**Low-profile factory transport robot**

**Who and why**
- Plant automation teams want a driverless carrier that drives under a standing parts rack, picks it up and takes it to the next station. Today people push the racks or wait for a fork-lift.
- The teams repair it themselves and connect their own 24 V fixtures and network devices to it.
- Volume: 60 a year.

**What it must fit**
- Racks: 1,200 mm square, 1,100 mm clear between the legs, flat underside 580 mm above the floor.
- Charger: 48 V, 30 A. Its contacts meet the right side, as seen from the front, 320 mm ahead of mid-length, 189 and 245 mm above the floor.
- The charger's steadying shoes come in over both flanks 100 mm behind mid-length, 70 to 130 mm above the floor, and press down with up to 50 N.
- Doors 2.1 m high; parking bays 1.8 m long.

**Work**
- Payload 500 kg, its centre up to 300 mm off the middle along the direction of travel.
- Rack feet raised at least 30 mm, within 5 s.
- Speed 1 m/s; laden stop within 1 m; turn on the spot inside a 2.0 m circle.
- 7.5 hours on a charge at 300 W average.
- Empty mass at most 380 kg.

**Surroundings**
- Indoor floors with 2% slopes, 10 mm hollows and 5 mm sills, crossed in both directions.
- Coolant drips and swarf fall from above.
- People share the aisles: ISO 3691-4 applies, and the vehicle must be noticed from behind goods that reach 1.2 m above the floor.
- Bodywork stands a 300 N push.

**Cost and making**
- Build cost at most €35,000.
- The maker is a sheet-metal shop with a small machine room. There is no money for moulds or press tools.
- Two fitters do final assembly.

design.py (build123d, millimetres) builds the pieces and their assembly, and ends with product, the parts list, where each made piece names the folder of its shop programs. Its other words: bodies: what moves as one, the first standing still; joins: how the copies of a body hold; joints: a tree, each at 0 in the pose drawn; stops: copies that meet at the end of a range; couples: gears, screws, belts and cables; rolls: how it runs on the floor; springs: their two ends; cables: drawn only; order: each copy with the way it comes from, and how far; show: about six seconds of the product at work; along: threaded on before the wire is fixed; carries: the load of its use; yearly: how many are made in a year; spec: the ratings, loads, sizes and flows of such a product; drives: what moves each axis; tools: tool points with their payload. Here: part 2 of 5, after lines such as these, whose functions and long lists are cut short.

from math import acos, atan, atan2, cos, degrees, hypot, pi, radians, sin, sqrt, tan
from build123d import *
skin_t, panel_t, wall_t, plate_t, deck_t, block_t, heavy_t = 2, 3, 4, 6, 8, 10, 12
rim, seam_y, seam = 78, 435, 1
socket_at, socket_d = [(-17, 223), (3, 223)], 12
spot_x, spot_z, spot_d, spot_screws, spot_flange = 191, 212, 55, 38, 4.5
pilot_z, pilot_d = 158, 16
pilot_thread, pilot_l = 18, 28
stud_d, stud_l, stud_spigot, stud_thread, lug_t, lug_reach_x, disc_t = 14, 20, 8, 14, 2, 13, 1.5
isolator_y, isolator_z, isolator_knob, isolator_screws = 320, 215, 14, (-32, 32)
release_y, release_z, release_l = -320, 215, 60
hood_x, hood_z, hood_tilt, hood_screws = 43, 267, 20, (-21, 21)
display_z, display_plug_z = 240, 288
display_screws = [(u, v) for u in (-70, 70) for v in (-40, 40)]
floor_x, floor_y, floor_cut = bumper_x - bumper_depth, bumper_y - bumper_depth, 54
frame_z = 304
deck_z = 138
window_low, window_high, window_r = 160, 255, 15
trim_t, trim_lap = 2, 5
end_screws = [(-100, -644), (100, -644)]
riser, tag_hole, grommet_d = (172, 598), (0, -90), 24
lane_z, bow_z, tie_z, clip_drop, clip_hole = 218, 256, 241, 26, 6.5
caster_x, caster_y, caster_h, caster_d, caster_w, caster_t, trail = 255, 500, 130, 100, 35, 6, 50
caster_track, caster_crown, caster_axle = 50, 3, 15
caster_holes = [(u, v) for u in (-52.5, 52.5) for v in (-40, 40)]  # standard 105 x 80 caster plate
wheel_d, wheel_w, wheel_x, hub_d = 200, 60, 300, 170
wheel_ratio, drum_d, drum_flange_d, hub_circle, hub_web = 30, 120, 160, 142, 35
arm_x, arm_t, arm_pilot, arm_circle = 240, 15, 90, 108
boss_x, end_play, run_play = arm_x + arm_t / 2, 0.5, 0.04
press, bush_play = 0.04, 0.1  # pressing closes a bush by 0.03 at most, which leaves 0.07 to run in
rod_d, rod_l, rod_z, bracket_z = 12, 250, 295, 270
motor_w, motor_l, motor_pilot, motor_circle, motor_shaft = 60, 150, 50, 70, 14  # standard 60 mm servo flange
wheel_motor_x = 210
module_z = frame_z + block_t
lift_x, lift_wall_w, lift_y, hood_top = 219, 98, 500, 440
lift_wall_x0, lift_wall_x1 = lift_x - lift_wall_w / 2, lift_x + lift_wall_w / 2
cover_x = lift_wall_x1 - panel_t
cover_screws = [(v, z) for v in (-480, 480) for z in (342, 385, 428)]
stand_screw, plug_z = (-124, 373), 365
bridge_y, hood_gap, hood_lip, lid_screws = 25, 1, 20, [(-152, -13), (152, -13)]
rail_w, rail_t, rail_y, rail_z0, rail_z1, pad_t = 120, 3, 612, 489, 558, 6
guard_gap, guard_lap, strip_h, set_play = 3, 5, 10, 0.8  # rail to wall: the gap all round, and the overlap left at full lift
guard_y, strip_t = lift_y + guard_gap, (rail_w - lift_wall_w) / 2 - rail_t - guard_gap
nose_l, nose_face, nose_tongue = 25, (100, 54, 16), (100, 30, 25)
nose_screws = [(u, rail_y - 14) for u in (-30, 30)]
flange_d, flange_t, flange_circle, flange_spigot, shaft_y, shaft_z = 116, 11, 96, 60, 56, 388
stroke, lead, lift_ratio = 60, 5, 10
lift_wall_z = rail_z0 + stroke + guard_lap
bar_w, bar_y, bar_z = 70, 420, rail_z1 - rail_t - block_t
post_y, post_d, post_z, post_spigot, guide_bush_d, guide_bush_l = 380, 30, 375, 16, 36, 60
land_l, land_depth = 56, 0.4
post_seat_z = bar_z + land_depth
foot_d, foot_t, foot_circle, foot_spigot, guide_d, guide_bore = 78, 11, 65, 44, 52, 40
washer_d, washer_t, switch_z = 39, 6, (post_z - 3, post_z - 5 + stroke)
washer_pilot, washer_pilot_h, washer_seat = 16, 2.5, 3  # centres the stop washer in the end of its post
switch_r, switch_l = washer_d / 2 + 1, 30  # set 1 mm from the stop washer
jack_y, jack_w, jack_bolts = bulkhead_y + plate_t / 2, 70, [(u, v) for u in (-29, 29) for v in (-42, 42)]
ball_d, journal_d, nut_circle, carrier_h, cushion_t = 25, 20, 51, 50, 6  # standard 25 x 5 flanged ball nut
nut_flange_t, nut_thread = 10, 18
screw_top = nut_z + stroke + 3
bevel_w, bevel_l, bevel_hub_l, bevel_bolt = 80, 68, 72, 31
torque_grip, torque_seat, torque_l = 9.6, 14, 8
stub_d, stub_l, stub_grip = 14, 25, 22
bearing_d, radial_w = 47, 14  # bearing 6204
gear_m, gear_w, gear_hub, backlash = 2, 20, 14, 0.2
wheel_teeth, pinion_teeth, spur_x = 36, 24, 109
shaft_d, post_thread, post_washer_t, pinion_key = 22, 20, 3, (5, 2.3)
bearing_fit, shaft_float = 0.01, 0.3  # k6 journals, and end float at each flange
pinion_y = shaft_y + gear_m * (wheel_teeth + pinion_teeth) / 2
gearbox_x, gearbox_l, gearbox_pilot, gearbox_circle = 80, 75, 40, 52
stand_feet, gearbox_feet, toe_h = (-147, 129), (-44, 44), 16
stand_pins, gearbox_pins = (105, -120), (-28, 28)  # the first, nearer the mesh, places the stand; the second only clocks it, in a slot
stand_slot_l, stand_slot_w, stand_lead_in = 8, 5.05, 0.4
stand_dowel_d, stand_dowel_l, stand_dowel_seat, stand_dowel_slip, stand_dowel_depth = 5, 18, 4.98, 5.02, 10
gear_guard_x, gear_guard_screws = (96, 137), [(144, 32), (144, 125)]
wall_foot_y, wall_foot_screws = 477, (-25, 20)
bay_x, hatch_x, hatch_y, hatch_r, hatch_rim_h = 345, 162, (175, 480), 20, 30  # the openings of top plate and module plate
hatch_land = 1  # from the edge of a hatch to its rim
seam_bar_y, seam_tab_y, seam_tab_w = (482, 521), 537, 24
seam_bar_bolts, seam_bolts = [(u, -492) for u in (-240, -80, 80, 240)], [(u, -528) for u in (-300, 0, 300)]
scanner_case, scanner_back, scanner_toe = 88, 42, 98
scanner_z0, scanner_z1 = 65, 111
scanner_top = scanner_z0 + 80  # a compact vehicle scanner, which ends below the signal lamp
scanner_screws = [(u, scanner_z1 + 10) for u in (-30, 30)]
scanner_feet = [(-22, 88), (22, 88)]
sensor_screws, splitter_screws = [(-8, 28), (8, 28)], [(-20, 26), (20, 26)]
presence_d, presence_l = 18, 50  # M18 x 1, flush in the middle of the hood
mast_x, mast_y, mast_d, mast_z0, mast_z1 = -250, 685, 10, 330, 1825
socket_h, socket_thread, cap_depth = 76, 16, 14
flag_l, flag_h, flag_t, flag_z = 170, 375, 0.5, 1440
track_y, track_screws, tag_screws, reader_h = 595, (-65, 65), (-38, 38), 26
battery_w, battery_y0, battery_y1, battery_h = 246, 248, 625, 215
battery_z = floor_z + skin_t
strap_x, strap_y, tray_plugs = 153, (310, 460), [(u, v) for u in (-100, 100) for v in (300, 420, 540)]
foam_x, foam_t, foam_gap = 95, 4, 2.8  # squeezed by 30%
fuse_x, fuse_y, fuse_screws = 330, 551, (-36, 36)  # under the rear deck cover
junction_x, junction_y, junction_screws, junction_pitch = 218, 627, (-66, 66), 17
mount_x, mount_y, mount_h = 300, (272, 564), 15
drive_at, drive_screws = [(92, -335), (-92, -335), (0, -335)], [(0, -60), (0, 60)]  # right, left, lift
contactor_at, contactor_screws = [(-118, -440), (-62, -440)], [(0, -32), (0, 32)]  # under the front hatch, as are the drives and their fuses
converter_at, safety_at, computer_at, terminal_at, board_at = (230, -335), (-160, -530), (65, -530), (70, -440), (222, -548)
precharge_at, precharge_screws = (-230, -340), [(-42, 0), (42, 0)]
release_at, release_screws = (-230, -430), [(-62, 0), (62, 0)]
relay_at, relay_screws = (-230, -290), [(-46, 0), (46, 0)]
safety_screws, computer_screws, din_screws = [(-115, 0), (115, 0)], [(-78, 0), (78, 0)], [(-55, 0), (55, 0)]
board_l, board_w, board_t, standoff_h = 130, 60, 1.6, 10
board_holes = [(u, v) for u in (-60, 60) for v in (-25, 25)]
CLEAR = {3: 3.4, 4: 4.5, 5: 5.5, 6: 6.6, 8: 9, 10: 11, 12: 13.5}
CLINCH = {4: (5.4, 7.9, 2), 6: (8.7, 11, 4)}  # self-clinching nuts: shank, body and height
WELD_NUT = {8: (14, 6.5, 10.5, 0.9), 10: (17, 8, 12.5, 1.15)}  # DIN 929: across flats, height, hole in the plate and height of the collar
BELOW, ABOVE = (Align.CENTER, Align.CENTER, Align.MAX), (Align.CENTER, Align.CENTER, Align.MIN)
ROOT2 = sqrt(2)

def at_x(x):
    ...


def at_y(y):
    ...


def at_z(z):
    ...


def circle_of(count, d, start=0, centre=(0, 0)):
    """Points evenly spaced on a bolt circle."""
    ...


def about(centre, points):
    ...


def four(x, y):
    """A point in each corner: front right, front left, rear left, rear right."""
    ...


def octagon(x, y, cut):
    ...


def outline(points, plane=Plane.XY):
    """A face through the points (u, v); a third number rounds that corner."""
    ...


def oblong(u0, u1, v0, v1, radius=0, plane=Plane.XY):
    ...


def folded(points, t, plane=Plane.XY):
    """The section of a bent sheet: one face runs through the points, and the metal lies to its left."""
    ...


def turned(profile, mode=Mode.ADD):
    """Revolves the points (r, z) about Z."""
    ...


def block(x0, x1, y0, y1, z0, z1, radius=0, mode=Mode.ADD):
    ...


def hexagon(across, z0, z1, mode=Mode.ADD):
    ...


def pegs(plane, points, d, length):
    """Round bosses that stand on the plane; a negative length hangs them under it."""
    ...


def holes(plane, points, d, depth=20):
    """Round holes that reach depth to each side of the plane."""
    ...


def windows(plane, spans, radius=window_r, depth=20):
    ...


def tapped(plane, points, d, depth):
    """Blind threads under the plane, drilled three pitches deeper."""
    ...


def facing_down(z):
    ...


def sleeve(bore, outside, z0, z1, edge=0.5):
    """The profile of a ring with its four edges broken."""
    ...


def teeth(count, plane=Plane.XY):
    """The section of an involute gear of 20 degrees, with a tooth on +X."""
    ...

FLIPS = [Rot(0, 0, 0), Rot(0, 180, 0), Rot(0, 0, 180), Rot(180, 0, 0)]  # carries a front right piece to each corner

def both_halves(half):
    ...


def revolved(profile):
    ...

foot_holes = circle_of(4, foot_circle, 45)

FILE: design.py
def make_seam_bar():
    """Bedded in sealant and screwed under an end of the module plate: it backs the seam, and the deck cover is screwed down on it."""
    half, (back, front) = bay_x - seam, seam_bar_y
    tabs = [p for u, _ in seam_bolts for p in ((u - seam_tab_w / 2, -front, 3), (u - seam_tab_w / 2, -seam_tab_y, 6), (u + seam_tab_w / 2, -seam_tab_y, 6), (u + seam_tab_w / 2, -front, 3))]
    with BuildPart() as part:
        extrude(outline([(-half, -front, 2), *tabs, (half, -front, 2), (half, -back, 2), (-half, -back, 2)]), -plate_t)
        holes(Plane.XY, seam_bar_bolts, CLEAR[4])
        holes(Plane.XY, seam_bolts, 4)
    return part.part


def make_hatch_rim():
    """A strip rolled to a collar, welded at its butt and stood round a hatch in a bed and fillet of sealant: what drips past the hood runs round it, and out at the hood's ends."""
    x, half, r = (size + hatch_land for size in (hatch_x, (hatch_y[1] - hatch_y[0]) / 2, hatch_r))
    with BuildPart() as part:
        block(-x - skin_t, x + skin_t, -half - skin_t, half + skin_t, 0, hatch_rim_h, r + skin_t)
        block(-x, x, -half, half, 0, hatch_rim_h, r, Mode.SUBTRACT)
        block(-0.1, 0.1, 0, half + skin_t, 0, hatch_rim_h, mode=Mode.SUBTRACT)
    return part.part


def make_lift_wall():
    """Inner side and both ends of a wall; the lips take the cover."""
    lip = lift_y - 36
    with BuildPart() as part:
        path = [(cover_x, lip), (cover_x, lift_y), (lift_wall_x0, lift_y), (lift_wall_x0, -lift_y), (cover_x, -lift_y), (cover_x, -lip)]
        extrude(folded(path, panel_t, at_z(module_z)), lift_wall_z - module_z)
        windows(at_x(lift_wall_x0), [(v - 18, v + 18, module_z - 20, shaft_z + 22) for v in (-shaft_y, shaft_y)], 16, 4)
        windows(at_x(lift_wall_x0), [(v0, v1, module_z + 20, hood_top - hood_lip - 4) for v0, v1 in ((-440, -90), (90, 440))], depth=4)
        holes(at_x(cover_x), cover_screws, CLINCH[6][0], 4)
        holes(at_y(-lift_y), [(lift_x, plug_z)], CLINCH[6][0], 4)
    return part.part


def make_wall_foot():
    x0, x1, y1 = lift_wall_x0 + panel_t - lift_x, cover_x - panel_t - 0.5 - lift_x, lift_y - panel_t - wall_foot_y
    with BuildPart() as part:
        extrude(outline([(x0, -y1), (x1, -y1), (x1, y1, 5), (x0, y1, 5)]), plate_t / 2, both=True)
        holes(Plane.XY, [(u, 0) for u in wall_foot_screws], CLEAR[6])
    return part.part


def make_hood_bridge():
    with BuildPart() as part:
        block(-lift_wall_x0, lift_wall_x0, -bridge_y, bridge_y, -plate_t, 0)
        holes(Plane.XY, [(u, s * v) for s in (1, -1) for u, v in lid_screws], 6)
        holes(Plane.XY, [(0, 0)], presence_d)
    return part.part


def make_motor_hood():
    """Half of the lower box between the walls: it draws out endwise under the rails, and its lips keep the top off the gears."""
    half, bend = lift_wall_x0 - hood_gap, 2 * skin_t
    with BuildPart() as part:
        extrude(folded([(-seam / 2, hood_top), (-lift_y, hood_top), (-lift_y, module_z)], skin_t, Plane.YZ), half - bend, both=True)
        block(-half, half, -lift_y, skin_t - lift_y, module_z, hood_top - bend - 1)
        lips = folded([(half, hood_top - hood_lip), (half, hood_top), (-half, hood_top), (-half, hood_top - hood_lip)], skin_t, at_y(-bridge_y - 2))
        extrude(lips, lift_y - bend - bridge_y - 4)
        holes(at_z(hood_top), lid_screws, CLEAR[6], 3)
        holes(at_z(hood_top), [(0, 0)], presence_d + 2, 3)
    return part.part


flange_holes = circle_of(6, flange_circle, 30, (shaft_y, shaft_z))


def make_wall_cover():
    with BuildPart() as part:
        extrude(oblong(-lift_y, lift_y, module_z, lift_wall_z, 1, Plane.YZ), panel_t / 2, both=True)
        holes(Plane.YZ, [(shaft_y, shaft_z)], flange_d + 2)  # at full lift it swings out over the flange, foot first
        holes(Plane.YZ, cover_screws + [stand_screw], CLEAR[6])
    return part.part


torque_holes = [(shaft_y + s * bevel_bolt, shaft_z - bevel_bolt) for s in (1, -1)]


def dowel_holes(z, points):
    """A blind reamed hole and a milled slot, each with a lead-in, up into the foot of a stand."""
    r, (hole_at, slot_at) = stand_dowel_slip / 2, points
    with Locations(at_z(z)), Locations(hole_at):
        Cylinder(r, stand_dowel_depth, align=ABOVE, mode=Mode.SUBTRACT)
        Cone(r + stand_lead_in, r, stand_lead_in, align=ABOVE, mode=Mode.SUBTRACT)
        with Locations((0, 0, stand_dowel_depth)):
            Cone(r - 0.1, 0, (r - 0.1) * tan(radians(31)), align=ABOVE, mode=Mode.SUBTRACT)
    with BuildSketch(at_z(z + stand_lead_in)) as slot:
        with Locations(slot_at):
            SlotOverall(stand_slot_l, stand_slot_w, rotation=90)
    extrude(slot.sketch, stand_dowel_depth - stand_lead_in, mode=Mode.SUBTRACT)
    extrude(slot.sketch, -stand_lead_in, taper=-45, mode=Mode.SUBTRACT)


def make_bearing_stand():
    front, rear, toe = stand_feet[0] + 9, stand_feet[1] - 9, module_z + toe_h
    with BuildPart() as part:
        extrude(outline([(front - 18, module_z), (rear + 18, module_z), (rear + 18, toe), (rear, toe), (rear, 450, 30), (0, 450, 30), (front, 385, 10), (front, toe), (front - 18, toe)],
                        Plane.YZ), block_t / 2, both=True)
        holes(Plane.YZ, [(shaft_y, shaft_z)], flange_spigot)
        holes(Plane.YZ, flange_holes + [stand_screw], 6)
        holes(Plane.YZ, torque_holes, torque_seat)  # their rubber bushes take the heads of the screws that keep the bevel gearbox from turning
        windows(Plane.YZ, [(-95, -20, 335, 385)])
        holes(at_z(module_z), [(0, v) for v in stand_feet], CLEAR[5], toe_h)
        dowel_holes(module_z, [(0, v) for v in stand_pins])
    return part.part


def make_gearbox_stand():
    low, half, reach = module_z - shaft_z, 36, gearbox_feet[1] + 8
    with BuildPart() as part:
        extrude(outline([(-reach, low), (reach, low), (reach, low + toe_h), (half, low + toe_h), (half, half, 20), (-half, half, 20), (-half, low + toe_h), (-reach, low + toe_h)], Plane.YZ), block_t)
        holes(Plane.YZ, [(0, 0)], gearbox_pilot)
        holes(Plane.YZ, circle_of(4, gearbox_circle, 45), CLEAR[5])
        holes(at_z(low), [(block_t / 2, v) for v in gearbox_feet], CLEAR[5], toe_h)
        dowel_holes(low, [(block_t / 2, v) for v in gearbox_pins])
    return part.part


def make_gear_guard():
    """Covers the spur gears and keeps their grease in; they are greased through the hole over the mesh."""
    x0, x1 = gear_guard_x
    wheel_r, pinion_r = (gear_m * (count / 2 + 1) + 2 for count in (wheel_teeth, pinion_teeth))
    cover = lambda t, x, low: outline([(shaft_y - wheel_r - t, low), (pinion_y + pinion_r + t, low), (pinion_y + pinion_r + t, shaft_z + wheel_r + t, 20 + t),
                                       (shaft_y - wheel_r - t, shaft_z + wheel_r + t, 20 + t)], at_x(x))
    with BuildPart() as part:
        extrude(cover(skin_t, x0, module_z), x1 - x0)
        for x, y in gear_guard_screws:
            block(x1 - skin_t, x + 7, y - 7, y + 7, module_z, module_z + wall_t, radius=1)
        extrude(cover(0, x0 + skin_t, module_z - 1), x1 - x0 - 2 * skin_t, mode=Mode.SUBTRACT)
        for x, y, r in ((x0, shaft_y, shaft_d / 2 + 1), (x1, shaft_y, shaft_d / 2 + 1), (x0, pinion_y, 9.5)):
            windows(at_x(x), [(y - r, y + r, module_z - 20, shaft_z + r)], r - 0.5, 3)
        holes(at_z(module_z), gear_guard_screws, CLEAR[4], wall_t)
        holes(at_z(shaft_z + wheel_r), [(spur_x, shaft_y + gear_m * wheel_teeth / 2)], 8, 3)
    return part.part


spigot_r, flange_back = (flange_spigot - run_play) / 2, -block_t
seat_end = flange_back + radial_w + shaft_float
flange_profile = [(bearing_d / 2 + 0.5, flange_back), (spigot_r - 1, flange_back), (spigot_r, flange_back + 1), (spigot_r, 0), (flange_d / 2 - 0.5, 0), (flange_d / 2, 0.5),
                  (flange_d / 2, flange_t - 1), (flange_d / 2 - 1, flange_t), (28, flange_t), (28, flange_t + 8), (26, flange_t + 10), (0, flange_t + 10), (0, flange_back + radial_w + 5),
                  (20, flange_back + radial_w + 5), (20, seat_end), (bearing_d / 2, seat_end), (bearing_d / 2, flange_back + 0.5)]


def make_bearing_flange():
    """The round flange on the wall: it holds the outer bearing of the cross shaft."""
    with BuildPart() as part:
        turned(flange_profile)
        holes(Plane.XY, circle_of(6, flange_circle, 30), CLEAR[6])
    return part.part


guide_h, guide_stop = post_seat_z - wall_t - module_z, post_z + stroke - module_z
guide_profile = [(guide_bore / 2, -3.5), (guide_bore / 2 + 0.5, -4), (foot_spigot / 2 - 0.5, -4), (foot_spigot / 2, -3.5), (foot_spigot / 2, 0), (foot_d / 2 - 0.5, 0), (foot_d / 2, 0.5),
                 (foot_d / 2, foot_t - 0.5), (foot_d / 2 - 0.5, foot_t), (guide_d / 2, foot_t), (guide_d / 2, guide_h - 0.5), (guide_d / 2 - 0.5, guide_h), (guide_bush_d / 2 + 0.5, guide_h),
                 (guide_bush_d / 2, guide_h - 0.5), (guide_bush_d / 2, guide_stop), (guide_bore / 2, guide_stop)]
guide_bush_profile = [(post_d / 2 + 0.5, -guide_bush_l), (guide_bush_d / 2 - 0.5, -guide_bush_l), ((guide_bush_d + press) / 2, 2 - guide_bush_l), ((guide_bush_d + press) / 2, 0), (24, 0),
                      (24, wall_t - 0.5), (23.5, wall_t), (post_d / 2 + 1, wall_t), (post_d / 2, wall_t - 1), (post_d / 2, 0.5 - guide_bush_l)]
post_l, post_r = post_seat_z - post_z, (post_d - bush_play) / 2
post_profile = [(0, washer_seat - post_l), (washer_pilot / 2, washer_seat - post_l), (washer_pilot / 2, 0.5 - post_l), (washer_pilot / 2 + 0.5, -post_l),
                (post_r - 1, -post_l), (post_r, 2 - post_l), (post_r, 0), (post_spigot / 2, 0), (post_spigot / 2, 7), (post_spigot / 2 - 1, 8), (0, 8)]
washer_pilot_r, washer_bore_r = (washer_pilot - bush_play) / 2, CLEAR[10] / 2
stop_washer_profile = [(washer_bore_r + 0.5, -washer_t), (washer_d / 2 - 0.5, -washer_t), (washer_d / 2, 0.5 - washer_t), (washer_d / 2, -0.5), (washer_d / 2 - 0.5, 0), (washer_pilot_r, 0),
                       (washer_pilot_r, washer_pilot_h - 0.5), (washer_pilot_r - 0.5, washer_pilot_h), (washer_bore_r + 0.5, washer_pilot_h), (washer_bore_r, washer_pilot_h - 0.5),
                       (washer_bore_r, 0.5 - washer_t)]
post_washer_profile, pinion_washer_profile = sleeve(CLEAR[10], 30, 0, post_washer_t, 0.3), sleeve(CLEAR[5], 22, 0, panel_t, 0.3)
carrier_bore, carrier_d = 30, 66
carrier_profile = sleeve(carrier_bore, carrier_d, 0, carrier_h)
shoulder_x, shaft_end = lift_x - bevel_hub_l / 2, cover_x - block_t + radial_w + 1
journal_r = (journal_d + bearing_fit) / 2
shaft_profile = [(0, -shaft_end), (journal_r - 1, -shaft_end), (journal_r, 1 - shaft_end), (journal_r, -shoulder_x), (shaft_d / 2 - 0.3, -shoulder_x), (shaft_d / 2, 0.3 - shoulder_x),
                 (shaft_d / 2, shoulder_x - 0.3), (shaft_d / 2 - 0.3, shoulder_x), (journal_r, shoulder_x), (journal_r, shaft_end - 1), (journal_r - 1, shaft_end), (0, shaft_end)]
key_w, key_l, key_seat, key_rise = 6, 25, 3.5, 2.8  # DIN 6885 A 6 x 6 x 25
shaft_keys = [(-lift_x, journal_d), (spur_x + gear_hub / 2, shaft_d), (lift_x, journal_d)]
nut_holes, carrier_holes = circle_of(4, nut_circle, 45), circle_of(2, nut_circle, 90)  # together the pattern of a DIN 69051 flange, form B
pin_shoulder = 8  # ISO 7379 shoulder screw


def make_guide_housing():
    with BuildPart() as part:
        turned(guide_profile)
        holes(Plane.XY, foot_holes, CLEAR[6], foot_t)
        holes(at_y(guide_d / 2), [(0, z - module_z) for z in switch_z], 8, 10)
    return part.part


def make_guide_bush():
    return revolved(guide_bush_profile)


def make_guide_post():
    with BuildPart() as part:
        turned(post_profile)
        tapped(at_z(8), [(0, 0)], 10, post_thread)
        tapped(facing_down(-post_l), [(0, 0)], 10, post_thread)
    return part.part


def make_stop_washer():
    return revolved(stop_washer_profile)


def make_nut_carrier():
    with BuildPart() as part:
        turned(carrier_profile)
        tapped(facing_down(0), nut_holes, 6, nut_thread)
        tapped(at_z(carrier_h), carrier_holes, 6, 13)
    return part.part


def make_nut_cushion():
    """Hard rubber, 90 Shore A, between carrier and rail: the rail can rock on it, so that the ball nut is loaded along its axis only."""
    with BuildPart() as part:
        Cylinder(carrier_d / 2, cushion_t, align=ABOVE)
        holes(Plane.XY, [(0, 0)], carrier_bore)
        holes(Plane.XY, carrier_holes, pin_shoulder + 0.2)
    return part.part


def keyseat(z, d):
    """Cuts the seat of a parallel key in a shaft along Z, on its +X side."""
    with BuildSketch(Plane((d / 2 - key_seat, 0, z), x_dir=(0, 0, 1), z_dir=(1, 0, 0))) as slot:
        SlotOverall(key_l, key_w)
    extrude(slot.sketch, key_w, mode=Mode.SUBTRACT)


def make_cross_shaft():
    with BuildPart() as part:
        turned(shaft_profile)
        for z, d in shaft_keys:
            keyseat(z, d)
    return part.part


def gear_bore(bore, hub):
    """The bore of a gear with a lead-in at both ends."""
    low, high = -gear_w / 2, gear_w / 2 + gear_hub * bool(hub)
    return [(bore / 2 + 0.4, low), (bore / 2, low + 0.4), (bore / 2, high - 0.4), (bore / 2 + 0.4, high)]


def gear(count, bore, hub, key=key_w, rise=key_rise):
    """Teeth about z = 0, a hub above them, and a keyed bore."""
    with BuildPart() as part:
        extrude(teeth(count, at_z(-gear_w / 2)), gear_w)
        if hub:
            pegs(at_z(gear_w / 2), [(0, 0)], hub, gear_hub)
        turned([(0, -gear_w / 2), *gear_bore(bore, hub), (0, gear_w / 2 + gear_hub * bool(hub))], Mode.SUBTRACT)
        block(0, bore / 2 + rise, -key / 2, key / 2, -2 * gear_w, 2 * gear_w, mode=Mode.SUBTRACT)
        if hub:
            holes(at_x(hub / 2), [(0, (gear_w + gear_hub) / 2)], 6, 12)
    return part.part


wheel_hub, gear_fit = 44, 0.03


def make_spur_wheel():
    return gear(wheel_teeth, shaft_d + gear_fit, wheel_hub)


def make_pinion():
    return gear(pinion_teeth, motor_shaft + gear_fit, 0, *pinion_key)


def make_pinion_washer():
    return revolved(pinion_washer_profile)


post_holes = [(0, -post_y), (0, post_y)]
post_lands = [(-bar_w / 2, bar_w / 2, y - land_l / 2, y + land_l / 2) for _, y in post_holes]
jack_holes = [(0, -jack_y), (0, jack_y)]
pin_holes = [p for centre in jack_holes for p in about(centre, carrier_holes)]
rail_screws = [(u, s * v) for s in (1, -1) for u, v in nose_screws]


def make_rail():
    """A channel that caps the wall; at full lift its legs and guards still overlap the wall by 5 mm."""
    half, low = rail_w / 2, rail_z0 - rail_z1
    with BuildPart() as part:
        extrude(folded([(half, low), (half, 0), (-half, 0), (-half, low)], rail_t, Plane.XZ), rail_y, both=True)
        holes(Plane.XY, rail_screws, CLEAR[5])
        holes(Plane.XY, pin_holes, 15)
        holes(Plane.XY, post_holes, 32)
    return part.part


def make_rail_guard():  # shuts the channel beside the end of the wall
    half = rail_w / 2 - rail_t - 0.5
    with BuildPart() as part:
        extrude(outline([(-half, rail_z0 - rail_z1), (half, rail_z0 - rail_z1), (half, -rail_t, 5), (-half, -rail_t, 5)], Plane.XZ), panel_t)
    return part.part


def make_guard_strip():  # inside the edge of each leg, it leaves no gap for a fingertip
    with BuildPart() as part:
        Box(strip_t, 2 * guard_y, strip_h)
    return part.part


def make_rail_bar():
    """The lands of both posts are ground in one plane after welding; its holes leave play, so that posts and nuts are set in line before their screws are tightened."""
    with BuildPart() as part:
        block(-bar_w / 2, bar_w / 2, -bar_y, bar_y, 0, block_t, radius=5)
        holes(Plane.XY, jack_holes, carrier_bore)
        holes(Plane.XY, pin_holes, pin_shoulder + set_play)
        holes(Plane.XY, post_holes, post_spigot + set_play)
        windows(Plane.XY, post_lands, 0, land_depth)
        windows(Plane.XY, [(-22, 22, 50 - jack_y, jack_y - 50)])
    return part.part


def make_post_washer():
    return revolved(post_washer_profile)


def make_rail_pad():
    """Grey rubber, which keeps the load from sliding in an emergency stop."""
    with BuildPart() as part:
        block(10 - rail_w / 2, rail_w / 2 - 10, -rail_y, rail_y, 0, pad_t, radius=4)
        holes(Plane.XY, rail_screws, 12)
        holes(Plane.XY, pin_holes, 15)
        holes(Plane.XY, post_holes, 32)
    return part.part


nose_h = rail_z1 - rail_z0
nose_corners = [(-rail_w / 2, -nose_h / 2), (rail_w / 2, -nose_h / 2), (rail_w / 2, nose_h / 2, 2 * rail_t), (-rail_w / 2, nose_h / 2, 2 * rail_t)]
tongue_top = nose_h / 2 - rail_t


def nose_octagon(grow):
    w, h, cut = nose_face
    return octagon(w / 2 + grow, h / 2 + grow, cut + grow * (2 - ROOT2))


def make_rail_nose():
    """The bevelled end of a rail; its tongue is screwed under the channel's web."""
    w, h, length = nose_tongue
    with BuildPart() as part:
        loft([outline(nose_octagon(nose_l)), outline(nose_octagon(0), at_z(nose_l))], ruled=True)
        extrude(outline(nose_corners), nose_l, mode=Mode.INTERSECT)
        block(-w / 2, w / 2, tongue_top - h, tongue_top, -length, 0, radius=4)
        tapped(Plane((0, tongue_top, 0), x_dir=(1, 0, 0), z_dir=(0, 1, 0)), [(u, rail_y - v) for u, v in nose_screws], 5, 14)
    return part.part


def make_nose_pad():
    with BuildPart() as part:
        extrude(outline(nose_octagon(-1)), panel_t)
    return part.part


# ======================================================================== brackets, control plate and mast
def make_scanner_bracket():
    with BuildPart() as part:
        extrude(folded([(scanner_toe, deck_z + wall_t), (scanner_back, deck_z + wall_t), (scanner_back, scanner_z1)], wall_t, Plane.YZ), 40, both=True)
        holes(at_y(scanner_back), scanner_screws, CLEAR[5], 5)
        holes(at_z(deck_z), scanner_feet, CLEAR[6], 5)
    return part.part


def make_battery_tray():
    half = battery_w / 2 + 2 * skin_t + 0.5
    with BuildPart() as part:
        extrude(folded([(-half, 30), (-half, 0), (half, 0), (half, 30)], skin_t, at_y(battery_y1)), battery_y1 - battery_y0)
        block(-110, 110, battery_y1, floor_y - 2 * wall_t, 0, skin_t)  # the tongue carries the battery out over the bumper
        holes(Plane.XY, [(u, -v) for u, v in end_screws], CLEAR[4])
        holes(Plane.XY, tray_plugs, 8)  # plug welds
        holes(Plane.XY, [(u, track_y) for u in track_screws], 8)
    return part.part


def make_battery_strap():
    half, top, toe = battery_w / 2 + skin_t + 0.5, battery_z + battery_h + foam_gap - deck_z, strap_x + 14
    with BuildPart() as part:
        extrude(folded([(-toe, 0), (-half, 0), (-half, top), (half, top), (half, 0), (toe, 0)], skin_t, Plane.XZ), 15, both=True)
        holes(Plane.XY, [(-strap_x, 0), (strap_x, 0)], CLEAR[8])
    return part.part


def make_strap_pad():
    with BuildPart() as part:
        block(-20, 20, -15, 15, -foam_t, 0, radius=3)
    return part.part


mounts = [(s * mount_x, -v) for s in (1, -1) for v in mount_y]
unit_bolts = [p for centres, screws in ((drive_at + [converter_at], drive_screws), (contactor_at, contactor_screws), ([safety_at], safety_screws), ([computer_at], computer_screws),
                                        ([precharge_at], precharge_screws), ([release_at], release_screws), ([relay_at], relay_screws), ([terminal_at], din_screws))
              for centre in centres for p in about(centre, screws)]


def make_control_plate():  # it also spreads the heat of the drives
    with BuildPart() as part:
        block(-320, 320, -586, -258, -plate_t, 0, radius=10)
        holes(Plane.XY, mounts, CLEAR[6])
        holes(Plane.XY, unit_bolts, 4)
        holes(Plane.XY, about(board_at, board_holes), 3)
    return part.part


def make_signal_board():
    with BuildPart() as part:
        block(-board_l / 2, board_l / 2, -board_w / 2, board_w / 2, 0, board_t)
        holes(Plane.XY, board_holes, 3.2)
    return part.part


socket_floor, socket_screw_z = mast_z0 - frame_z, socket_h - 16
socket_profile = [(0, 0), (11.5, 0), (12, 0.5), (12, socket_h - 6), (9, socket_h), (mast_d / 2 + 0.6, socket_h), (mast_d / 2 + 0.1, socket_h - 0.5), (mast_d / 2 + 0.1, socket_floor), (0, socket_floor)]
cap_profile = [(mast_d / 2 + 0.5, -cap_depth), (7.5, -cap_depth), (8, 0.5 - cap_depth), (8, 3), (5, 6), (0, 6), (0, 0), (mast_d / 2 + 0.05, 0), (mast_d / 2 + 0.05, 0.45 - cap_depth)]


def make_mast_socket():
    with BuildPart() as part:
        turned(socket_profile)
        tapped(facing_down(0), [(0, 0)], 8, socket_thread)
        holes(at_x(12), [(0, socket_screw_z)], 5, 10)
    return part.part


def make_mast_cap():
    return revolved(cap_profile)


def make_flag():
    """A pennant whose hem is wrapped round the mast."""
    inner, outer = mast_d / 2 + 0.05, mast_d / 2 + 0.05 + flag_t
    with BuildPart() as part:
        with BuildSketch():
            with BuildLine():
                Polyline((outer, 0), (outer, flag_l), (inner, flag_l), (inner, 0))
                ThreePointArc((inner, 0), (0, -inner), (-inner, 0))
                Polyline((-inner, 0), (-inner, 15), (-outer, 15), (-outer, 0))
                ThreePointArc((-outer, 0), (0, -outer), (outer, 0))
            make_face()
        extrude(amount=flag_h)
    return part.part


# ======================================================================== standard parts
def screw(kind, d, length):
    """A socket screw: ISO4762 cap, ISO7380 button, ISO10642 countersunk or ISO4026 set screw."""
    r, point = d / 2, min(0.1 * d, 0.6)
    key = {3: 2, 4: 2.5, 5: 3, 6: 4, 8: 5, 10: 6}[d]
    if kind == "ISO4762":
        head, top = {3: 5.5, 4: 7, 5: 8.5, 6: 10, 8: 13, 10: 16}[d] / 2, d
        crown = [(r, 0), (head, 0), (head, 0.9 * d), (head - 0.1 * d, top)]
    elif kind == "ISO7380":
        head, top = {3: 5.7, 4: 7.6, 5: 9.5, 6: 10.5, 8: 14, 10: 17.5}[d] / 2, 0.55 * d
        crown = [(r, 0), (head, 0), (head, 0.15 * top), (0.88 * head, 0.45 * top), (0.68 * head, 0.78 * top), (0.45 * head, top)]
    elif kind == "ISO10642":
        top, crown = 0, [(r, -0.62 * d), (1.12 * d, 0)]
    else:
        top, crown, key = 0, [(r, 0)], d / 2
    with BuildPart() as part:
        turned([(0, -length), (r - point, -length), (r, point - length), *crown, (0, top)])
        hexagon(key, top - 0.4 * d, top + 1, Mode.SUBTRACT)
    return part.part


def nut(d, across, height):
    with BuildPart() as part:
        hexagon(across, 0, height)
        holes(Plane.XY, [(0, 0)], d, height)
    return part.part


def weld_nut(d):
    across, height, hole, collar = WELD_NUT[d]
    with BuildPart() as part:
        hexagon(across, 0, height)
        Cylinder((hole - 0.1) / 2, collar, align=BELOW)
        holes(Plane.XY, [(0, 0)], d, height)
    return part.part


def make_shoulder_screw():
    shoulder = block_t + cushion_t
    with BuildPart() as part:
        turned([(0, -shoulder - 11), (2.4, -shoulder - 11), (3, -shoulder - 10.4), (3, -shoulder), (pin_shoulder / 2, -shoulder), (pin_shoulder / 2, 0), (6.5, 0), (6.5, 5), (6, 5.5), (0, 5.5)])
        hexagon(4, 2.2, 6, Mode.SUBTRACT)
    return part.part


def make_cable_lug():
    with BuildPart() as part:
        block(-6, lug_reach_x + 3.5, -6, 6, 0, lug_t, radius=3)
        pegs(at_z(lug_t), [(lug_reach_x, 0)], 7, 16)
        holes(Plane.XY, [(0, 0)], 6.4)
    return part.part


def ring(bore, outside, height):
    with BuildPart() as part:
        Cylinder(outside / 2, height, align=ABOVE)
        holes(Plane.XY, [(0, 0)], bore, height)
    return part.part


def clinch_nut(d):
    shank, body, height = CLINCH[d]
    return revolved([(d / 2, -0.9), (shank / 2, -0.9), (shank / 2, 0), (body / 2, 0), (body / 2, height), (d / 2, height)])


def grommet(t):
    """For a plate of that thickness, whose top is at z = 0."""
    r = grommet_d / 2
    return revolved([(r - 3, -t - 3), (r - 1, -t - 3), (r + 1, -t), (r, -t), (r, 0), (r + 2, 0), (r + 2, 2), (r - 3, 2)])


def make_cable_clip():
    """A push-in tie; its loop is drawn at one size, though it is pulled tight round its cable"""
    r = (clip_hole - 0.1) / 2
    with BuildPart() as part:
        pegs(Plane.XY, [(0, 0)], 10, -3)
        block(-4, 4, 5 - clip_drop, 6, -6, -3)
        pegs(at_z(-3), [(0, -clip_drop)], 13, -5)
        holes(Plane.XY, [(0, -clip_drop)], 9)
        turned([(0, 0), (r, 0), (r, plate_t + 0.1), (r + 0.5, plate_t + 0.1), (r - 1, plate_t + 4), (0, plate_t + 4)])
    return part.part


def edge_trim(span, t):
    """A rubber U-section, cut to length and run all round a window in a plate of that thickness."""
    u, v = (span[1] - span[0]) / 2, (span[3] - span[2]) / 2
    grown = lambda by: oblong(-u - by, u + by, -v - by, v + by, window_r + by)
    with BuildPart() as part:
        extrude(grown(trim_lap), t / 2 + trim_t, both=True)
        extrude(grown(trim_lap), t / 2, both=True, mode=Mode.SUBTRACT)
        extrude(grown(0), t / 2, both=True)
        extrude(grown(-trim_t), t / 2 + trim_t, both=True, mode=Mode.SUBTRACT)
    return part.part


def blanking_plug(d, t):
    r = d / 2
    return revolved([(0, 0), (r - 2, 0), (r - 2, -t - 3), (r - 1, -t - 3), (r + 0.2, -t), (r + 0.2, 0), (r + 2, 0), (r + 2, 1.5), (0, 1.5)])


def make_mast():
    """A glass-fibre whip: it bows aside when it is pushed."""
    with BuildPart() as part:
        Cylinder(mast_d / 2, mast_z1 - mast_z0, align=ABOVE)
    return part.part


def make_rod():
    with BuildPart() as part:
        Cylinder(rod_d / 2, rod_l, align=BELOW)
    return part.part


def dowel(d, length):
    return revolved([(0, 0), (0.4 * d, 0), (d / 2, 0.1 * d), (d / 2, length - 0.1 * d), (0.4 * d, length), (0, length)])


def make_key():
    with BuildPart() as part:
        with BuildSketch():
            SlotOverall(key_l, key_w)
        extrude(amount=key_w)
    return part.part


def make_rubber_mount():
    with BuildPart() as part:
        Cylinder(10, mount_h, align=ABOVE)
        Cylinder(3, 8, align=BELOW)
        holes(at_z(mount_h), [(0, 0)], 6, 7)
    return part.part


def make_standoff():
    with BuildPart() as part:
        hexagon(5.5, 0, standoff_h)
        Cylinder(1.5, 5, align=BELOW)
        holes(at_z(standoff_h), [(0, 0)], 3, 7)
    return part.part


# ======================================================================== bought drive units
plug_h = 16

motor_holes, motor_plugs = circle_of(4, motor_circle, 45), (-40, -125, -100)  # motor and brake, encoder, safe encoder channel


def plugs(plane, points, d=13):
    """Keyed round sockets with their plugs in them."""
    pegs(plane, points, d, plug_h - 6)
    pegs(plane, points, d - 4, plug_h)


def make_motor():
    """Case, stator, brake and encoder of the servo motor."""
    half = motor_w / 2
    with BuildPart() as part:
        block(-half, half, -half, half, -8, 0, radius=4)
        extrude(outline(octagon(half, half, 19), at_z(-8)), 8 - motor_l)
        Cylinder((motor_pilot - 0.02) / 2, 3, align=ABOVE)
        plugs(Plane((0, half, 0), x_dir=(1, 0, 0), z_dir=(0, 1, 0)), [(0, -z) for z in motor_plugs], 16)
        turned([(0, -143), (7.05, -143), (7.05, -121), (21, -121), (21, -113), (7.05, -113), (7.05, -91), (15.5, -91), (15.5, -19), (7.05, -19), (7.05, 4), (0, 4)], Mode.SUBTRACT)
        holes(Plane.XY, motor_holes, CLEAR[5], 8)
    return part.part


def make_rotor():
    """Shaft, magnets and brake disc."""
    r = motor_shaft / 2
    with BuildPart() as part:
        turned([(0, -142), (r, -142), (r, -120), (20, -120), (20, -114), (r, -114), (r, -90), (15, -90), (15, -20), (r, -20), (r, 29), (r - 1, 30), (0, 30)])
        block(0, r + 2, -2.5, 2.5, 8, 28)  # key DIN 6885 5 x 5
    return part.part


def motor_adapter(length):
    block(-motor_w / 2, motor_w / 2, -motor_w / 2, motor_w / 2, 0, length, radius=4)
    holes(Plane.XY, [(0, 0)], motor_pilot, 4)
    holes(Plane.XY, motor_holes, 5, 12)


def sun_shaft(length):
    """The input of a planetary gearbox: keyed hub and sun."""
    with BuildPart() as part:
        turned([(motor_shaft / 2, 6), (15, 6), (15, 34), (7, 34), (7, length), (0, length), (0, 30), (motor_shaft / 2, 30)])
        block(0, motor_shaft / 2 + 2.3, -2.5, 2.5, 6, 30, mode=Mode.SUBTRACT)
    return part.part


arm_face = arm_x + arm_t - wheel_motor_x
drum_face = wheel_x - wheel_w / 2 + 10 - wheel_motor_x
arm_holes, hub_holes = circle_of(8, arm_circle, 22.5), circle_of(8, hub_circle)


def make_wheel_gearbox():
    with BuildPart() as part:
        motor_adapter(25)
        turned([(0, 25), (arm_pilot / 2 - 1, 25), ((arm_pilot - run_play) / 2, 26), ((arm_pilot - run_play) / 2, arm_face), (62.5, arm_face), (62.5, arm_face + 12), (40, arm_face + 12), (40, 105), (0, 105)])
        turned([(0, 0), (15.5, 0), (15.5, 35), (7.05, 35), (7.05, 105), (0, 105)], Mode.SUBTRACT)
        holes(at_z(arm_face), arm_holes, 8, 12)
    return part.part


def make_wheel_sun():
    """Floats between the motor shaft and the thrust face in the drum's cover."""
    return sun_shaft(106.9)


def make_wheel_drum():
    """The turning outside of the wheel gearbox, on its own pair of tapered bearings."""
    r = (drum_d - run_play) / 2
    with BuildPart() as part:
        turned([(40.05, drum_face - 12), (drum_flange_d / 2, drum_face - 12), (drum_flange_d / 2, drum_face), (r, drum_face), (r, 116), (r - 2, 118), (0, 118), (0, 107), (40.05, 107)])
        holes(at_z(drum_face), hub_holes, 8, 12)
    return part.part


gearbox_holes = circle_of(4, gearbox_circle, 45)
pinion_seat = gearbox_l + spur_x - gear_w / 2 - gearbox_x
pinion_end = pinion_seat + gear_w - 0.5


def make_lift_gearbox():
    with BuildPart() as part:
        motor_adapter(20)
        turned([(0, 20), (30, 20), (30, gearbox_l), ((gearbox_pilot - run_play) / 2, gearbox_l), ((gearbox_pilot - run_play) / 2, gearbox_l + 3), (0, gearbox_l + 3)])
        turned([(0, 0), (15.5, 0), (15.5, 35), (7.05, 35), (7.05, 44), (17, 44), (17, 61), (8.55, 61), (8.55, 80), (0, 80)], Mode.SUBTRACT)
        holes(at_z(gearbox_l), gearbox_holes, 5, 13)
    return part.part


def make_lift_sun():
    return sun_shaft(56)


def make_lift_output():
    """Planet carrier and keyed output shaft."""
    with BuildPart() as part:
        turned([(0, 56.1), (7.1, 56.1), (7.1, 45), (16.5, 45), (16.5, 60), (8.5, 60), (8.5, pinion_seat), (motor_shaft / 2, pinion_seat), (motor_shaft / 2, pinion_end), (0, pinion_end)])
        block(0, motor_shaft / 2 + 2, -2.49, 2.49, pinion_seat + 2, pinion_end - 2)
        holes(at_z(pinion_end), [(0, 0)], 5, 12)
    return part.part


def make_bevel_case():
    """It rides on the cross shaft, and the heads of two screws hold it against turning."""
    half = bevel_w / 2
    with BuildPart() as part:
        block(-half, half, -half, half, -bevel_l / 2, bevel_l / 2, radius=6)
        holes(Plane.XY, [(0, 0)], 30.1, bevel_l)
        holes(Plane.XY, [(0, 0)], 36.1, 20)
        holes(Plane.YZ, [(0, 0)], stub_d + 0.1, bevel_w)
        holes(Plane.YZ, [(0, 0)], 24.1, 30.05)
        for s in (1, -1):
            holes(at_z(s * bevel_l / 2), four(bevel_bolt, bevel_bolt), 6, 12)
    return part.part


def make_bevel_hub():
    """The keyed hollow shaft with its crown wheel."""
    bore, half = (journal_d + gear_fit) / 2, bevel_hub_l / 2
    with BuildPart() as part:
        turned(both_halves([(bore, half), (14, half), (15, half - 1), (15, 19.95), (18, 19.95)]))
        block(0, bore + key_rise, -key_w / 2, key_w / 2, -half, half, mode=Mode.SUBTRACT)
    return part.part


def stub_shaft(face):
    """A bevel pinion whose shaft stands out of a case that ends at that height."""
    r, end = stub_d / 2, face + stub_l
    return revolved([(0, 18.5), (12, 18.5), (12, 30), (r, 30), (r, end - 0.5), (r - 0.5, end), (0, end)])


def make_bevel_output():
    return stub_shaft(bevel_w / 2)


def make_jack_input():
    return stub_shaft(jack_w / 2)


jack_top, jack_gear = shaft_z + jack_w / 2 + 4, (shaft_z - 40, shaft_z + 15)
link_lengths = [jack_y + s * shaft_y - (jack_w + bevel_w) / 2 - 2 * (stub_l - stub_grip) for s in (1, -1)]  # front, rear


def make_jack_case():
    half = jack_w / 2
    with BuildPart() as part:
        block(-40, 40, -50, 50, module_z, module_z + foot_t, radius=6)
        block(-half, half, -half, half, module_z, shaft_z + half, radius=6)
        pegs(at_z(shaft_z), [(0, 0)], 46, jack_top - shaft_z)
        turned([(0, jack_gear[0] - 0.05), (18.05, jack_gear[0] - 0.05), (18.05, jack_gear[1] + 0.05), (journal_d / 2 + 0.05, jack_gear[1] + 0.05), (journal_d / 2 + 0.05, jack_top), (0, jack_top)],
               Mode.SUBTRACT)
        holes(at_y(-half), [(0, shaft_z)], stub_d + 0.1, 10)
        holes(at_y(-20), [(0, shaft_z)], 24.1, 10.05)
        holes(at_z(module_z), jack_bolts, CLEAR[6], foot_t)
    return part.part


def make_ball_screw():
    """The screw of a jack, with its crown wheel and thrust collar."""
    return revolved([(0, jack_gear[0]), (18, jack_gear[0]), (18, jack_gear[1]), (journal_d / 2, jack_gear[1]), (journal_d / 2, jack_top + 1), (ball_d / 2, jack_top + 1),
                     (ball_d / 2, screw_top - 1), (ball_d / 2 - 1, screw_top), (0, screw_top)])


def make_ball_nut():
    with BuildPart() as part:
        turned([(ball_d / 2 + 0.05, -51), (20, -51), (20, -nut_flange_t), (31, -nut_flange_t), (31, 0), (ball_d / 2 + 0.05, 0)])
        block(-24, 24, -32, 32, -51, 0, mode=Mode.INTERSECT)
        holes(Plane.XY, nut_holes + carrier_holes, CLEAR[6], nut_flange_t)
    return part.part


def link_shaft(length):
    """A tube with a jaw coupling at each end; the slit hubs clamp at any angle, so that each nut is set level with the others."""
    half, r = length / 2, stub_d / 2
    with BuildPart() as part:
        turned(both_halves([(0, half - stub_grip - 1), (r, half - stub_grip - 1), (r, half), (15, half), (15, half - 24), (14, half - 24), (14, half - 27), (15, half - 27), (15, half - 40),
                            (12, half - 40)]))
        for s in (1, -1):
            block(0, 16, -0.5, 0.5, *sorted((s * half, s * (half - 16))), mode=Mode.SUBTRACT)
            pegs(Plane.XZ.offset(-6), [(10.5, s * (half - 8))], 7, -7)
    return part.part


def make_front_link():
    return link_shaft(link_lengths[0])


def make_rear_link():
    return link_shaft(link_lengths[1])


def make_caster_plate():
    with BuildPart() as part:
        block(-67.5, 67.5, -55, 55, caster_h - caster_t, caster_h, radius=10)
        turned([(0, 102), (15, 102), (15, 105.9), (10, 105.9), (10, 117), (42, 117), (42, caster_h - caster_t), (0, caster_h - caster_t)])
        holes(at_z(caster_h), caster_holes, CLEAR[10], caster_t)
    return part.part


def make_caster_fork():
    """One leg between the two wheels."""
    axle_h, half = caster_d / 2, (caster_track - caster_w) / 2 - 0.5
    leg = [(17, 110), (41, 110), (trail + 20, axle_h - 16, 14), (trail - 22, axle_h - 16, 14), (-5, 98), (17, 98)]
    with BuildPart() as part:
        turned([(10.05, 106), (42, 106), (42, 116.95), (10.05, 116.95)])
        extrude(outline(leg, Plane.YZ), half, both=True)
        pegs(at_x(-caster_track / 2 - caster_w / 2), [(trail, axle_h)], caster_axle, caster_track + caster_w)
    return part.part


def make_caster_wheel():
    r, half = caster_d / 2, caster_w / 2
    flank = [(caster_axle / 2 + 0.05, half), (14, half), (16, half - 5), (34, half - 5), (36, half), (r - caster_crown, half)]
    with BuildPart() as part:
        with BuildSketch(Plane.XZ):
            with BuildLine():
                Polyline([(u, -v) for u, v in flank[::-1]] + flank)
                ThreePointArc(flank[-1], (r, 0), (r - caster_crown, -half))
            make_face()
        revolve(axis=Axis.Z)
    return part.part


# ======================================================================== bought electrics
def grid(columns, rows):
    return [(u, v) for v in rows for u in columns]


def unit(length, width, height, screws, sockets, d=13, hole=4, fins=0):
    """A case on a foot flange, with its sockets on top."""
    x, y = (max(half, max(abs(p[k]) for p in screws) + 6) for k, half in enumerate((length / 2, width / 2)))
    with BuildPart() as part:
        block(-x, x, -y, y, 0, 4, radius=3)
        block(-length / 2, length / 2, -width / 2, width / 2, 4, height, radius=4)
        for k in range(fins):
            for s in (1, -1):
                block(s * length / 2 - 4, s * length / 2 + 4, -width / 2, width / 2, 8 + 6 * k, 11 + 6 * k, mode=Mode.SUBTRACT)
        plugs(at_z(height), sockets, d)
        holes(Plane.XY, screws, CLEAR[hole], 4)
    return part.part


drive_h, drive_sockets = 38, grid((-20, 20), (36, 0, -36)) + grid((0,), (18, -18))  # motor and brake, encoder; CAN in, CAN out; 48 V, safe stop; 24 V, brake release
converter_sockets = grid((-20, 20), (36, 0, -36)) + grid((0, 32), (18, -18))  # 48 V plus, minus; eight 24 V outlets
release_h, release_sockets = 45, grid((-40, -20, 20), (0,))  # key switch, 24 V, relay
relay_h, relay_sockets = 32, grid((-27, -9, 9, 27), (0,))  # stop loop, feed, left and right brake
safety_h, safety_sockets = 42, grid(range(-98, 99, 28), (24, -24)) + grid((-84, -28, 28, 84), (0,))
computer_h, computer_sockets = 45, grid((-48, -16, 16, 48), (26, -26)) + [(-32, 0), (32, 0)]
contactor_h, contactor_studs = 48, [(0, 14), (0, -14), (15, 0)]  # in, out, coil
junction_h, junction_sockets = 22, [(junction_pitch * k, 0) for k in range(-3, 4)]
precharge_h, precharge_studs = 30, [(-22, 0), (0, 0), (22, 0)]  # in, out, coil
fuse_h, fuse_studs = 26, [(0, -15), (0, 15)]
terminal_h, terminal_ports = 46, grid((-32, -16, 0, 16, 32), (12, -12))


def make_servo_drive():
    return unit(84, 106, drive_h, drive_screws, drive_sockets, fins=4)


def make_converter():
    return unit(90, 106, drive_h, drive_screws, converter_sockets, fins=4)


def make_safety_controller():
    return unit(216, 96, safety_h, safety_screws, safety_sockets)


def make_computer():
    return unit(140, 106, computer_h, computer_screws, computer_sockets)


def make_contactor():
    return unit(44, 50, contactor_h, contactor_screws, contactor_studs, d=11)


def make_precharge():
    return unit(70, 32, precharge_h, precharge_screws, precharge_studs, d=11)


def make_release_unit():
    return unit(110, 66, release_h, release_screws, release_sockets)


def make_release_relay():
    return unit(78, 36, relay_h, relay_screws, relay_sockets)


def make_junction_box():
    return unit(120, 28, junction_h, [(u, 0) for u in junction_screws], junction_sockets)


def make_fuse_holder():
    return unit(24, 56, fuse_h, [(0, v) for v in fuse_screws], fuse_studs, hole=5)


def make_din_rail():  # standard 35 x 7.5 top-hat rail
    half = [(13.5, 0), (13.5, 6.5), (17.5, 6.5), (17.5, 7.5), (12.5, 7.5), (12.5, 1)]
    with BuildPart() as part:
        extrude(outline(half + [(-u, v) for u, v in half[::-1]], Plane.YZ), 65, both=True)
        holes(Plane.XY, din_screws, CLEAR[4])
    return part.part


def make_terminal_block():
    half = [(17.5, 7.5), (17.5, 6.5), (15, 6.5), (15, 4), (25, 4), (25, terminal_h - 10), (20, terminal_h)]
    with BuildPart() as part:
        extrude(outline(half + [(-u, v) for u, v in half[::-1]], Plane.YZ), 42, both=True)
        plugs(at_z(terminal_h), terminal_ports, 12)
    return part.part


battery_port_z, battery_ports = 215, (425, 365)  # left: plus, minus; right: charge, CAN


def make_battery():
    with BuildPart() as part:
        block(-battery_w / 2, battery_w / 2, battery_y0, battery_y1, 0, battery_h, radius=8)
        for s in (1, -1):
            pegs(at_x(s * battery_w / 2), [(v, battery_port_z - battery_z) for v in battery_ports], 22, s * 6)
        for z in (25, battery_h - 50):  # it is drawn out by the lower grip, and carried by the upper one
            block(-60, 60, battery_y1 - 20, battery_y1, z, z + 25, mode=Mode.SUBTRACT)
    return part.part


def make_scanner():
    """Hangs head down, so that it sweeps the gap between bumper and body."""
    with BuildPart() as part:
        pegs(at_z(scanner_z1), [(0, 0)], scanner_case, scanner_top - scanner_z1)
        block(-scanner_case / 2, scanner_case / 2, 0, scanner_back, scanner_z1, scanner_top)
        turned([(0, scanner_z0), (45, scanner_z0), (46, scanner_z0 + 2), (46, scanner_z0 + 9), (44, scanner_z0 + 10), (36, scanner_z1), (0, scanner_z1)])
        block(-60, 60, scanner_back, 60, scanner_z1, scanner_top, mode=Mode.SUBTRACT)
        plugs(at_z(scanner_top), [(0, 0)])
        holes(at_y(scanner_back), scanner_screws, 5, 10)
    return part.part


def make_track_sensor():
    with BuildPart() as part:
        block(-82, 82, -18, 18, -reader_h, 0, radius=4)
        plugs(Plane((-82, 0, -16), z_dir=(-1, 0, 0)), [(0, 0)])
        holes(Plane.XY, [(u, 0) for u in track_screws], CLEAR[4], 30)
    return part.part


def make_tag_reader():
    with BuildPart() as part:
        block(-28, 28, -46, 46, -reader_h, 0, radius=8)
        plugs(Plane((0, -46, -18), z_dir=(0, -1, 0)), [(0, 0)])
        holes(Plane.XY, [(0, v) for v in tag_screws], CLEAR[4], 30)
    return part.part


def make_limit_switch():
    with BuildPart() as part:
        Cylinder(4, switch_l, align=ABOVE)
        hexagon(13, guide_d / 2 - switch_r, guide_d / 2 - switch_r + 4)
    return part.part


spot_nose, spot_tail = 14, 54


def make_spot_lamp():
    r = spot_d / 2
    with BuildPart() as part:
        turned([(0, -spot_tail), (22, -spot_tail), (r, 8 - spot_tail), (r, spot_nose), (r - 3, spot_nose), (r - 3, spot_nose - 4), (0, spot_nose - 4)])
        block(-spot_screws - 8, spot_screws + 8, -14, 14, -spot_flange, 0, radius=5)
        holes(Plane.XY, [(-spot_screws, 0), (spot_screws, 0)], 6.5, spot_flange)
    return part.part


def make_spot_glass():
    return revolved([(r, spot_nose + z) for r, z in ((0, -4), (spot_d / 2 - 3, -4), (spot_d / 2 - 3, 0), (17, 2), (8, 3), (0, 3))])


def make_stop_button():
    return revolved([(0, -48), (6, -48), (6, -36), (11, -36), (11, 0), (15, 0), (15, 8), (12, 10), (12, 18), (20, 20), (20, 29, 3), (14, 33), (0, 34)])


def make_reset_button():
    return revolved([(0, -42), (6, -42), (6, -30), (11, -30), (11, 0), (15, 0), (15, 5), (12, 7), (12, 14, 2), (0, 14)])


def make_release_button():
    """A flush key switch; it springs back to off, and its key comes out only there."""
    with BuildPart() as part:
        turned([(0, -release_l), (6, -release_l), (6, 12 - release_l), (11, 12 - release_l), (11, 0), (15, 0), (14, 2.5), (8, 2.5), (8, 2), (0, 2)])
        block(-1.2, 1.2, -4, 4, -18, 2, mode=Mode.SUBTRACT)
    return part.part


def make_service_socket():
    r = socket_d / 2
    return revolved([(0, -16), (r, -16), (r, 0), (r + 2, 0), (r + 2, 3), (r + 1, 3), (r + 1, 14), (r, 15), (r - 2, 15), (r - 2, 6), (0, 6)])


def make_antenna():
    return revolved([(0, -42), (4, -42), (4, -16), (11, -16), (11, 0), (21, 0), (20, 4), (14, 6), (0, 6)])


def make_pilot_lamp():
    """Its lead leaves the potted back along the axis, so that hole and ring nut pass over it."""
    with BuildPart() as part:
        block(-10, 10, -10, 10, 0, 3, radius=2)
        Cylinder(pilot_d / 2, pilot_thread, align=BELOW)
        Cylinder(6, pilot_l, align=BELOW)
    return part.part


def make_isolator():
    with BuildPart() as part:
        block(-40, 40, -30, 30, -52, 0, radius=6)
        Cylinder(20, 4, align=ABOVE)
        block(-5, 5, -19, 19, 4, isolator_knob, radius=3)
        pegs(at_z(-52), [(-14, 0), (14, 0)], 12, -8)
        holes(Plane.XY, [(u, 0) for u in isolator_screws], 5, 10)
    return part.part


hood_w, hood_l, hood_depth = 48, 64, 66


def make_connector():
    """A rectangular industrial connector: panel housing, locking lever and hood with its gland."""
    with BuildPart() as part:
        block(-hood_w / 2, hood_w / 2, -hood_l / 2, hood_l / 2, 0, hood_depth, radius=5)
        fillet(part.faces().sort_by(Axis.Z)[-1].edges(), 3)
        block(-hood_w / 2 - 1.5, hood_w / 2 + 1.5, -hood_l / 2 - 1.5, hood_l / 2 + 1.5, 18, 26, radius=6)
        block(0, hood_w / 2 + 22, 3, 15, 18, 26, radius=4)
        block(-5, 5, -20, 20, hood_depth - 2, hood_depth, radius=2, mode=Mode.SUBTRACT)
        plugs(at_y(-hood_l / 2), [(0, hood_depth - 16)], 18)
        pegs(Plane.XY, [(0, 0)], 18, -12)
        holes(Plane.XY, [(0, v) for v in hood_screws], 4, 10)
    return part.part


def make_display():
    with BuildPart() as part:
        block(-90, 90, -55, 55, 0, 24, radius=6)
        block(-76, 76, -43, 43, 23, 24, mode=Mode.SUBTRACT)
        pegs(Plane.XY, [(0, display_plug_z - display_z)], 12, -8)
        holes(Plane.XY, display_screws, 4, 10)
    return part.part


sensor_h, splitter_h = 40, 36


def make_presence_sensor():
    """Looks up between the rails at the load's underside, 124 to 184 mm away: a load that is picked up follows the lift, one that is set down stays behind, and one that is lost gives no echo."""
    with BuildPart() as part:
        Cylinder(presence_d / 2, presence_l, align=BELOW)
        hexagon(24, -skin_t - plate_t - 4, -skin_t - plate_t)
        plugs(facing_down(-presence_l), [(0, 0)])
    return part.part


def make_load_sensor():
    """Looks ahead, and finds the rack or stand before the vehicle drives under it."""
    with BuildPart() as part:
        block(-16, 16, -16, 34, 0, 4, radius=3)
        block(-16, 16, -16, 20, 4, sensor_h, radius=3)
        fillet(part.faces().sort_by(Axis.Z)[-1].edges(), 2)
        pegs(at_z(sensor_h), [(8, 6)], 9, 8)
        holes(Plane.XY, sensor_screws, CLEAR[4], 4)
    return part.part


def make_sensor_face():
    return revolved([(0, 0), (14, 0), (14, 8, 2), (0, 8)])


def make_splitter():
    with BuildPart() as part:
        block(-27, 27, -20, 32, 0, 4, radius=3)
        extrude(outline([(-27, 4), (22, 4), (22, splitter_h, 4), (-8, splitter_h, 4), (-27, 18, 4)], Plane.XZ), 20, both=True)
        plugs(at_x(22), [(-9, 26), (9, 26)])
        pegs(at_y(-20), [(-9, 18), (9, 18)], 13, 6)  # two spare 24 V ports under their caps
        pegs(at_z(splitter_h), [(5, 0)], 9, 4)
        holes(Plane.XY, splitter_screws, CLEAR[4], 4)
    return part.part


# ======================================================================== where each copy stands
UP, DOWN, LEFT, RIGHT, FRONT, REAR = (0, 0, 1), (0, 0, -1), (-1, 0, 0), (1, 0, 0), (0, -1, 0), (0, 1, 0)
SIDES, SIGNS = (1, -1), four(1, 1)  # right then left; the corners in the order of four()


def toward(point, way):
    """A place whose +Z points that way."""
    return Location(Plane(point, z_dir=way))


def on(place, points, z=0, flip=False):
    """Places at points of another place's XY plane."""
    return [place * Pos(u, v, z) * Rot(180 * flip, 0, 0) for u, v in points]


def level(z, points, flip=False):
    return on(Pos(), points, z, flip)


def corners(z):
    return [Pos(0, 0, z) * flip for flip in FLIPS]


def in_corners(point, way):
    """The same front right place, mirrored into each corner."""
    return [toward((sx * point[0], -sy * point[1], point[2]), (sx * way[0], -sy * way[1], way[2])) for sx, sy in SIGNS]


def per_corner(points, way):
    return [place for row in zip(*(in_corners(p, way) for p in points)) for place in row]


def axle(s, x, y, z):
    """A place on an axis along X whose +Z points out of side s and whose +Y is up."""
    return Location(Plane((s * x, y, z), x_dir=(0, s, 0), z_dir=(s, 0, 0)))


def across(x, y, z, s=1):
    """A place on an axis along X whose +X points to the rear."""
    return Location(Plane((x, y, z), x_dir=REAR, z_dir=(s, 0, 0)))
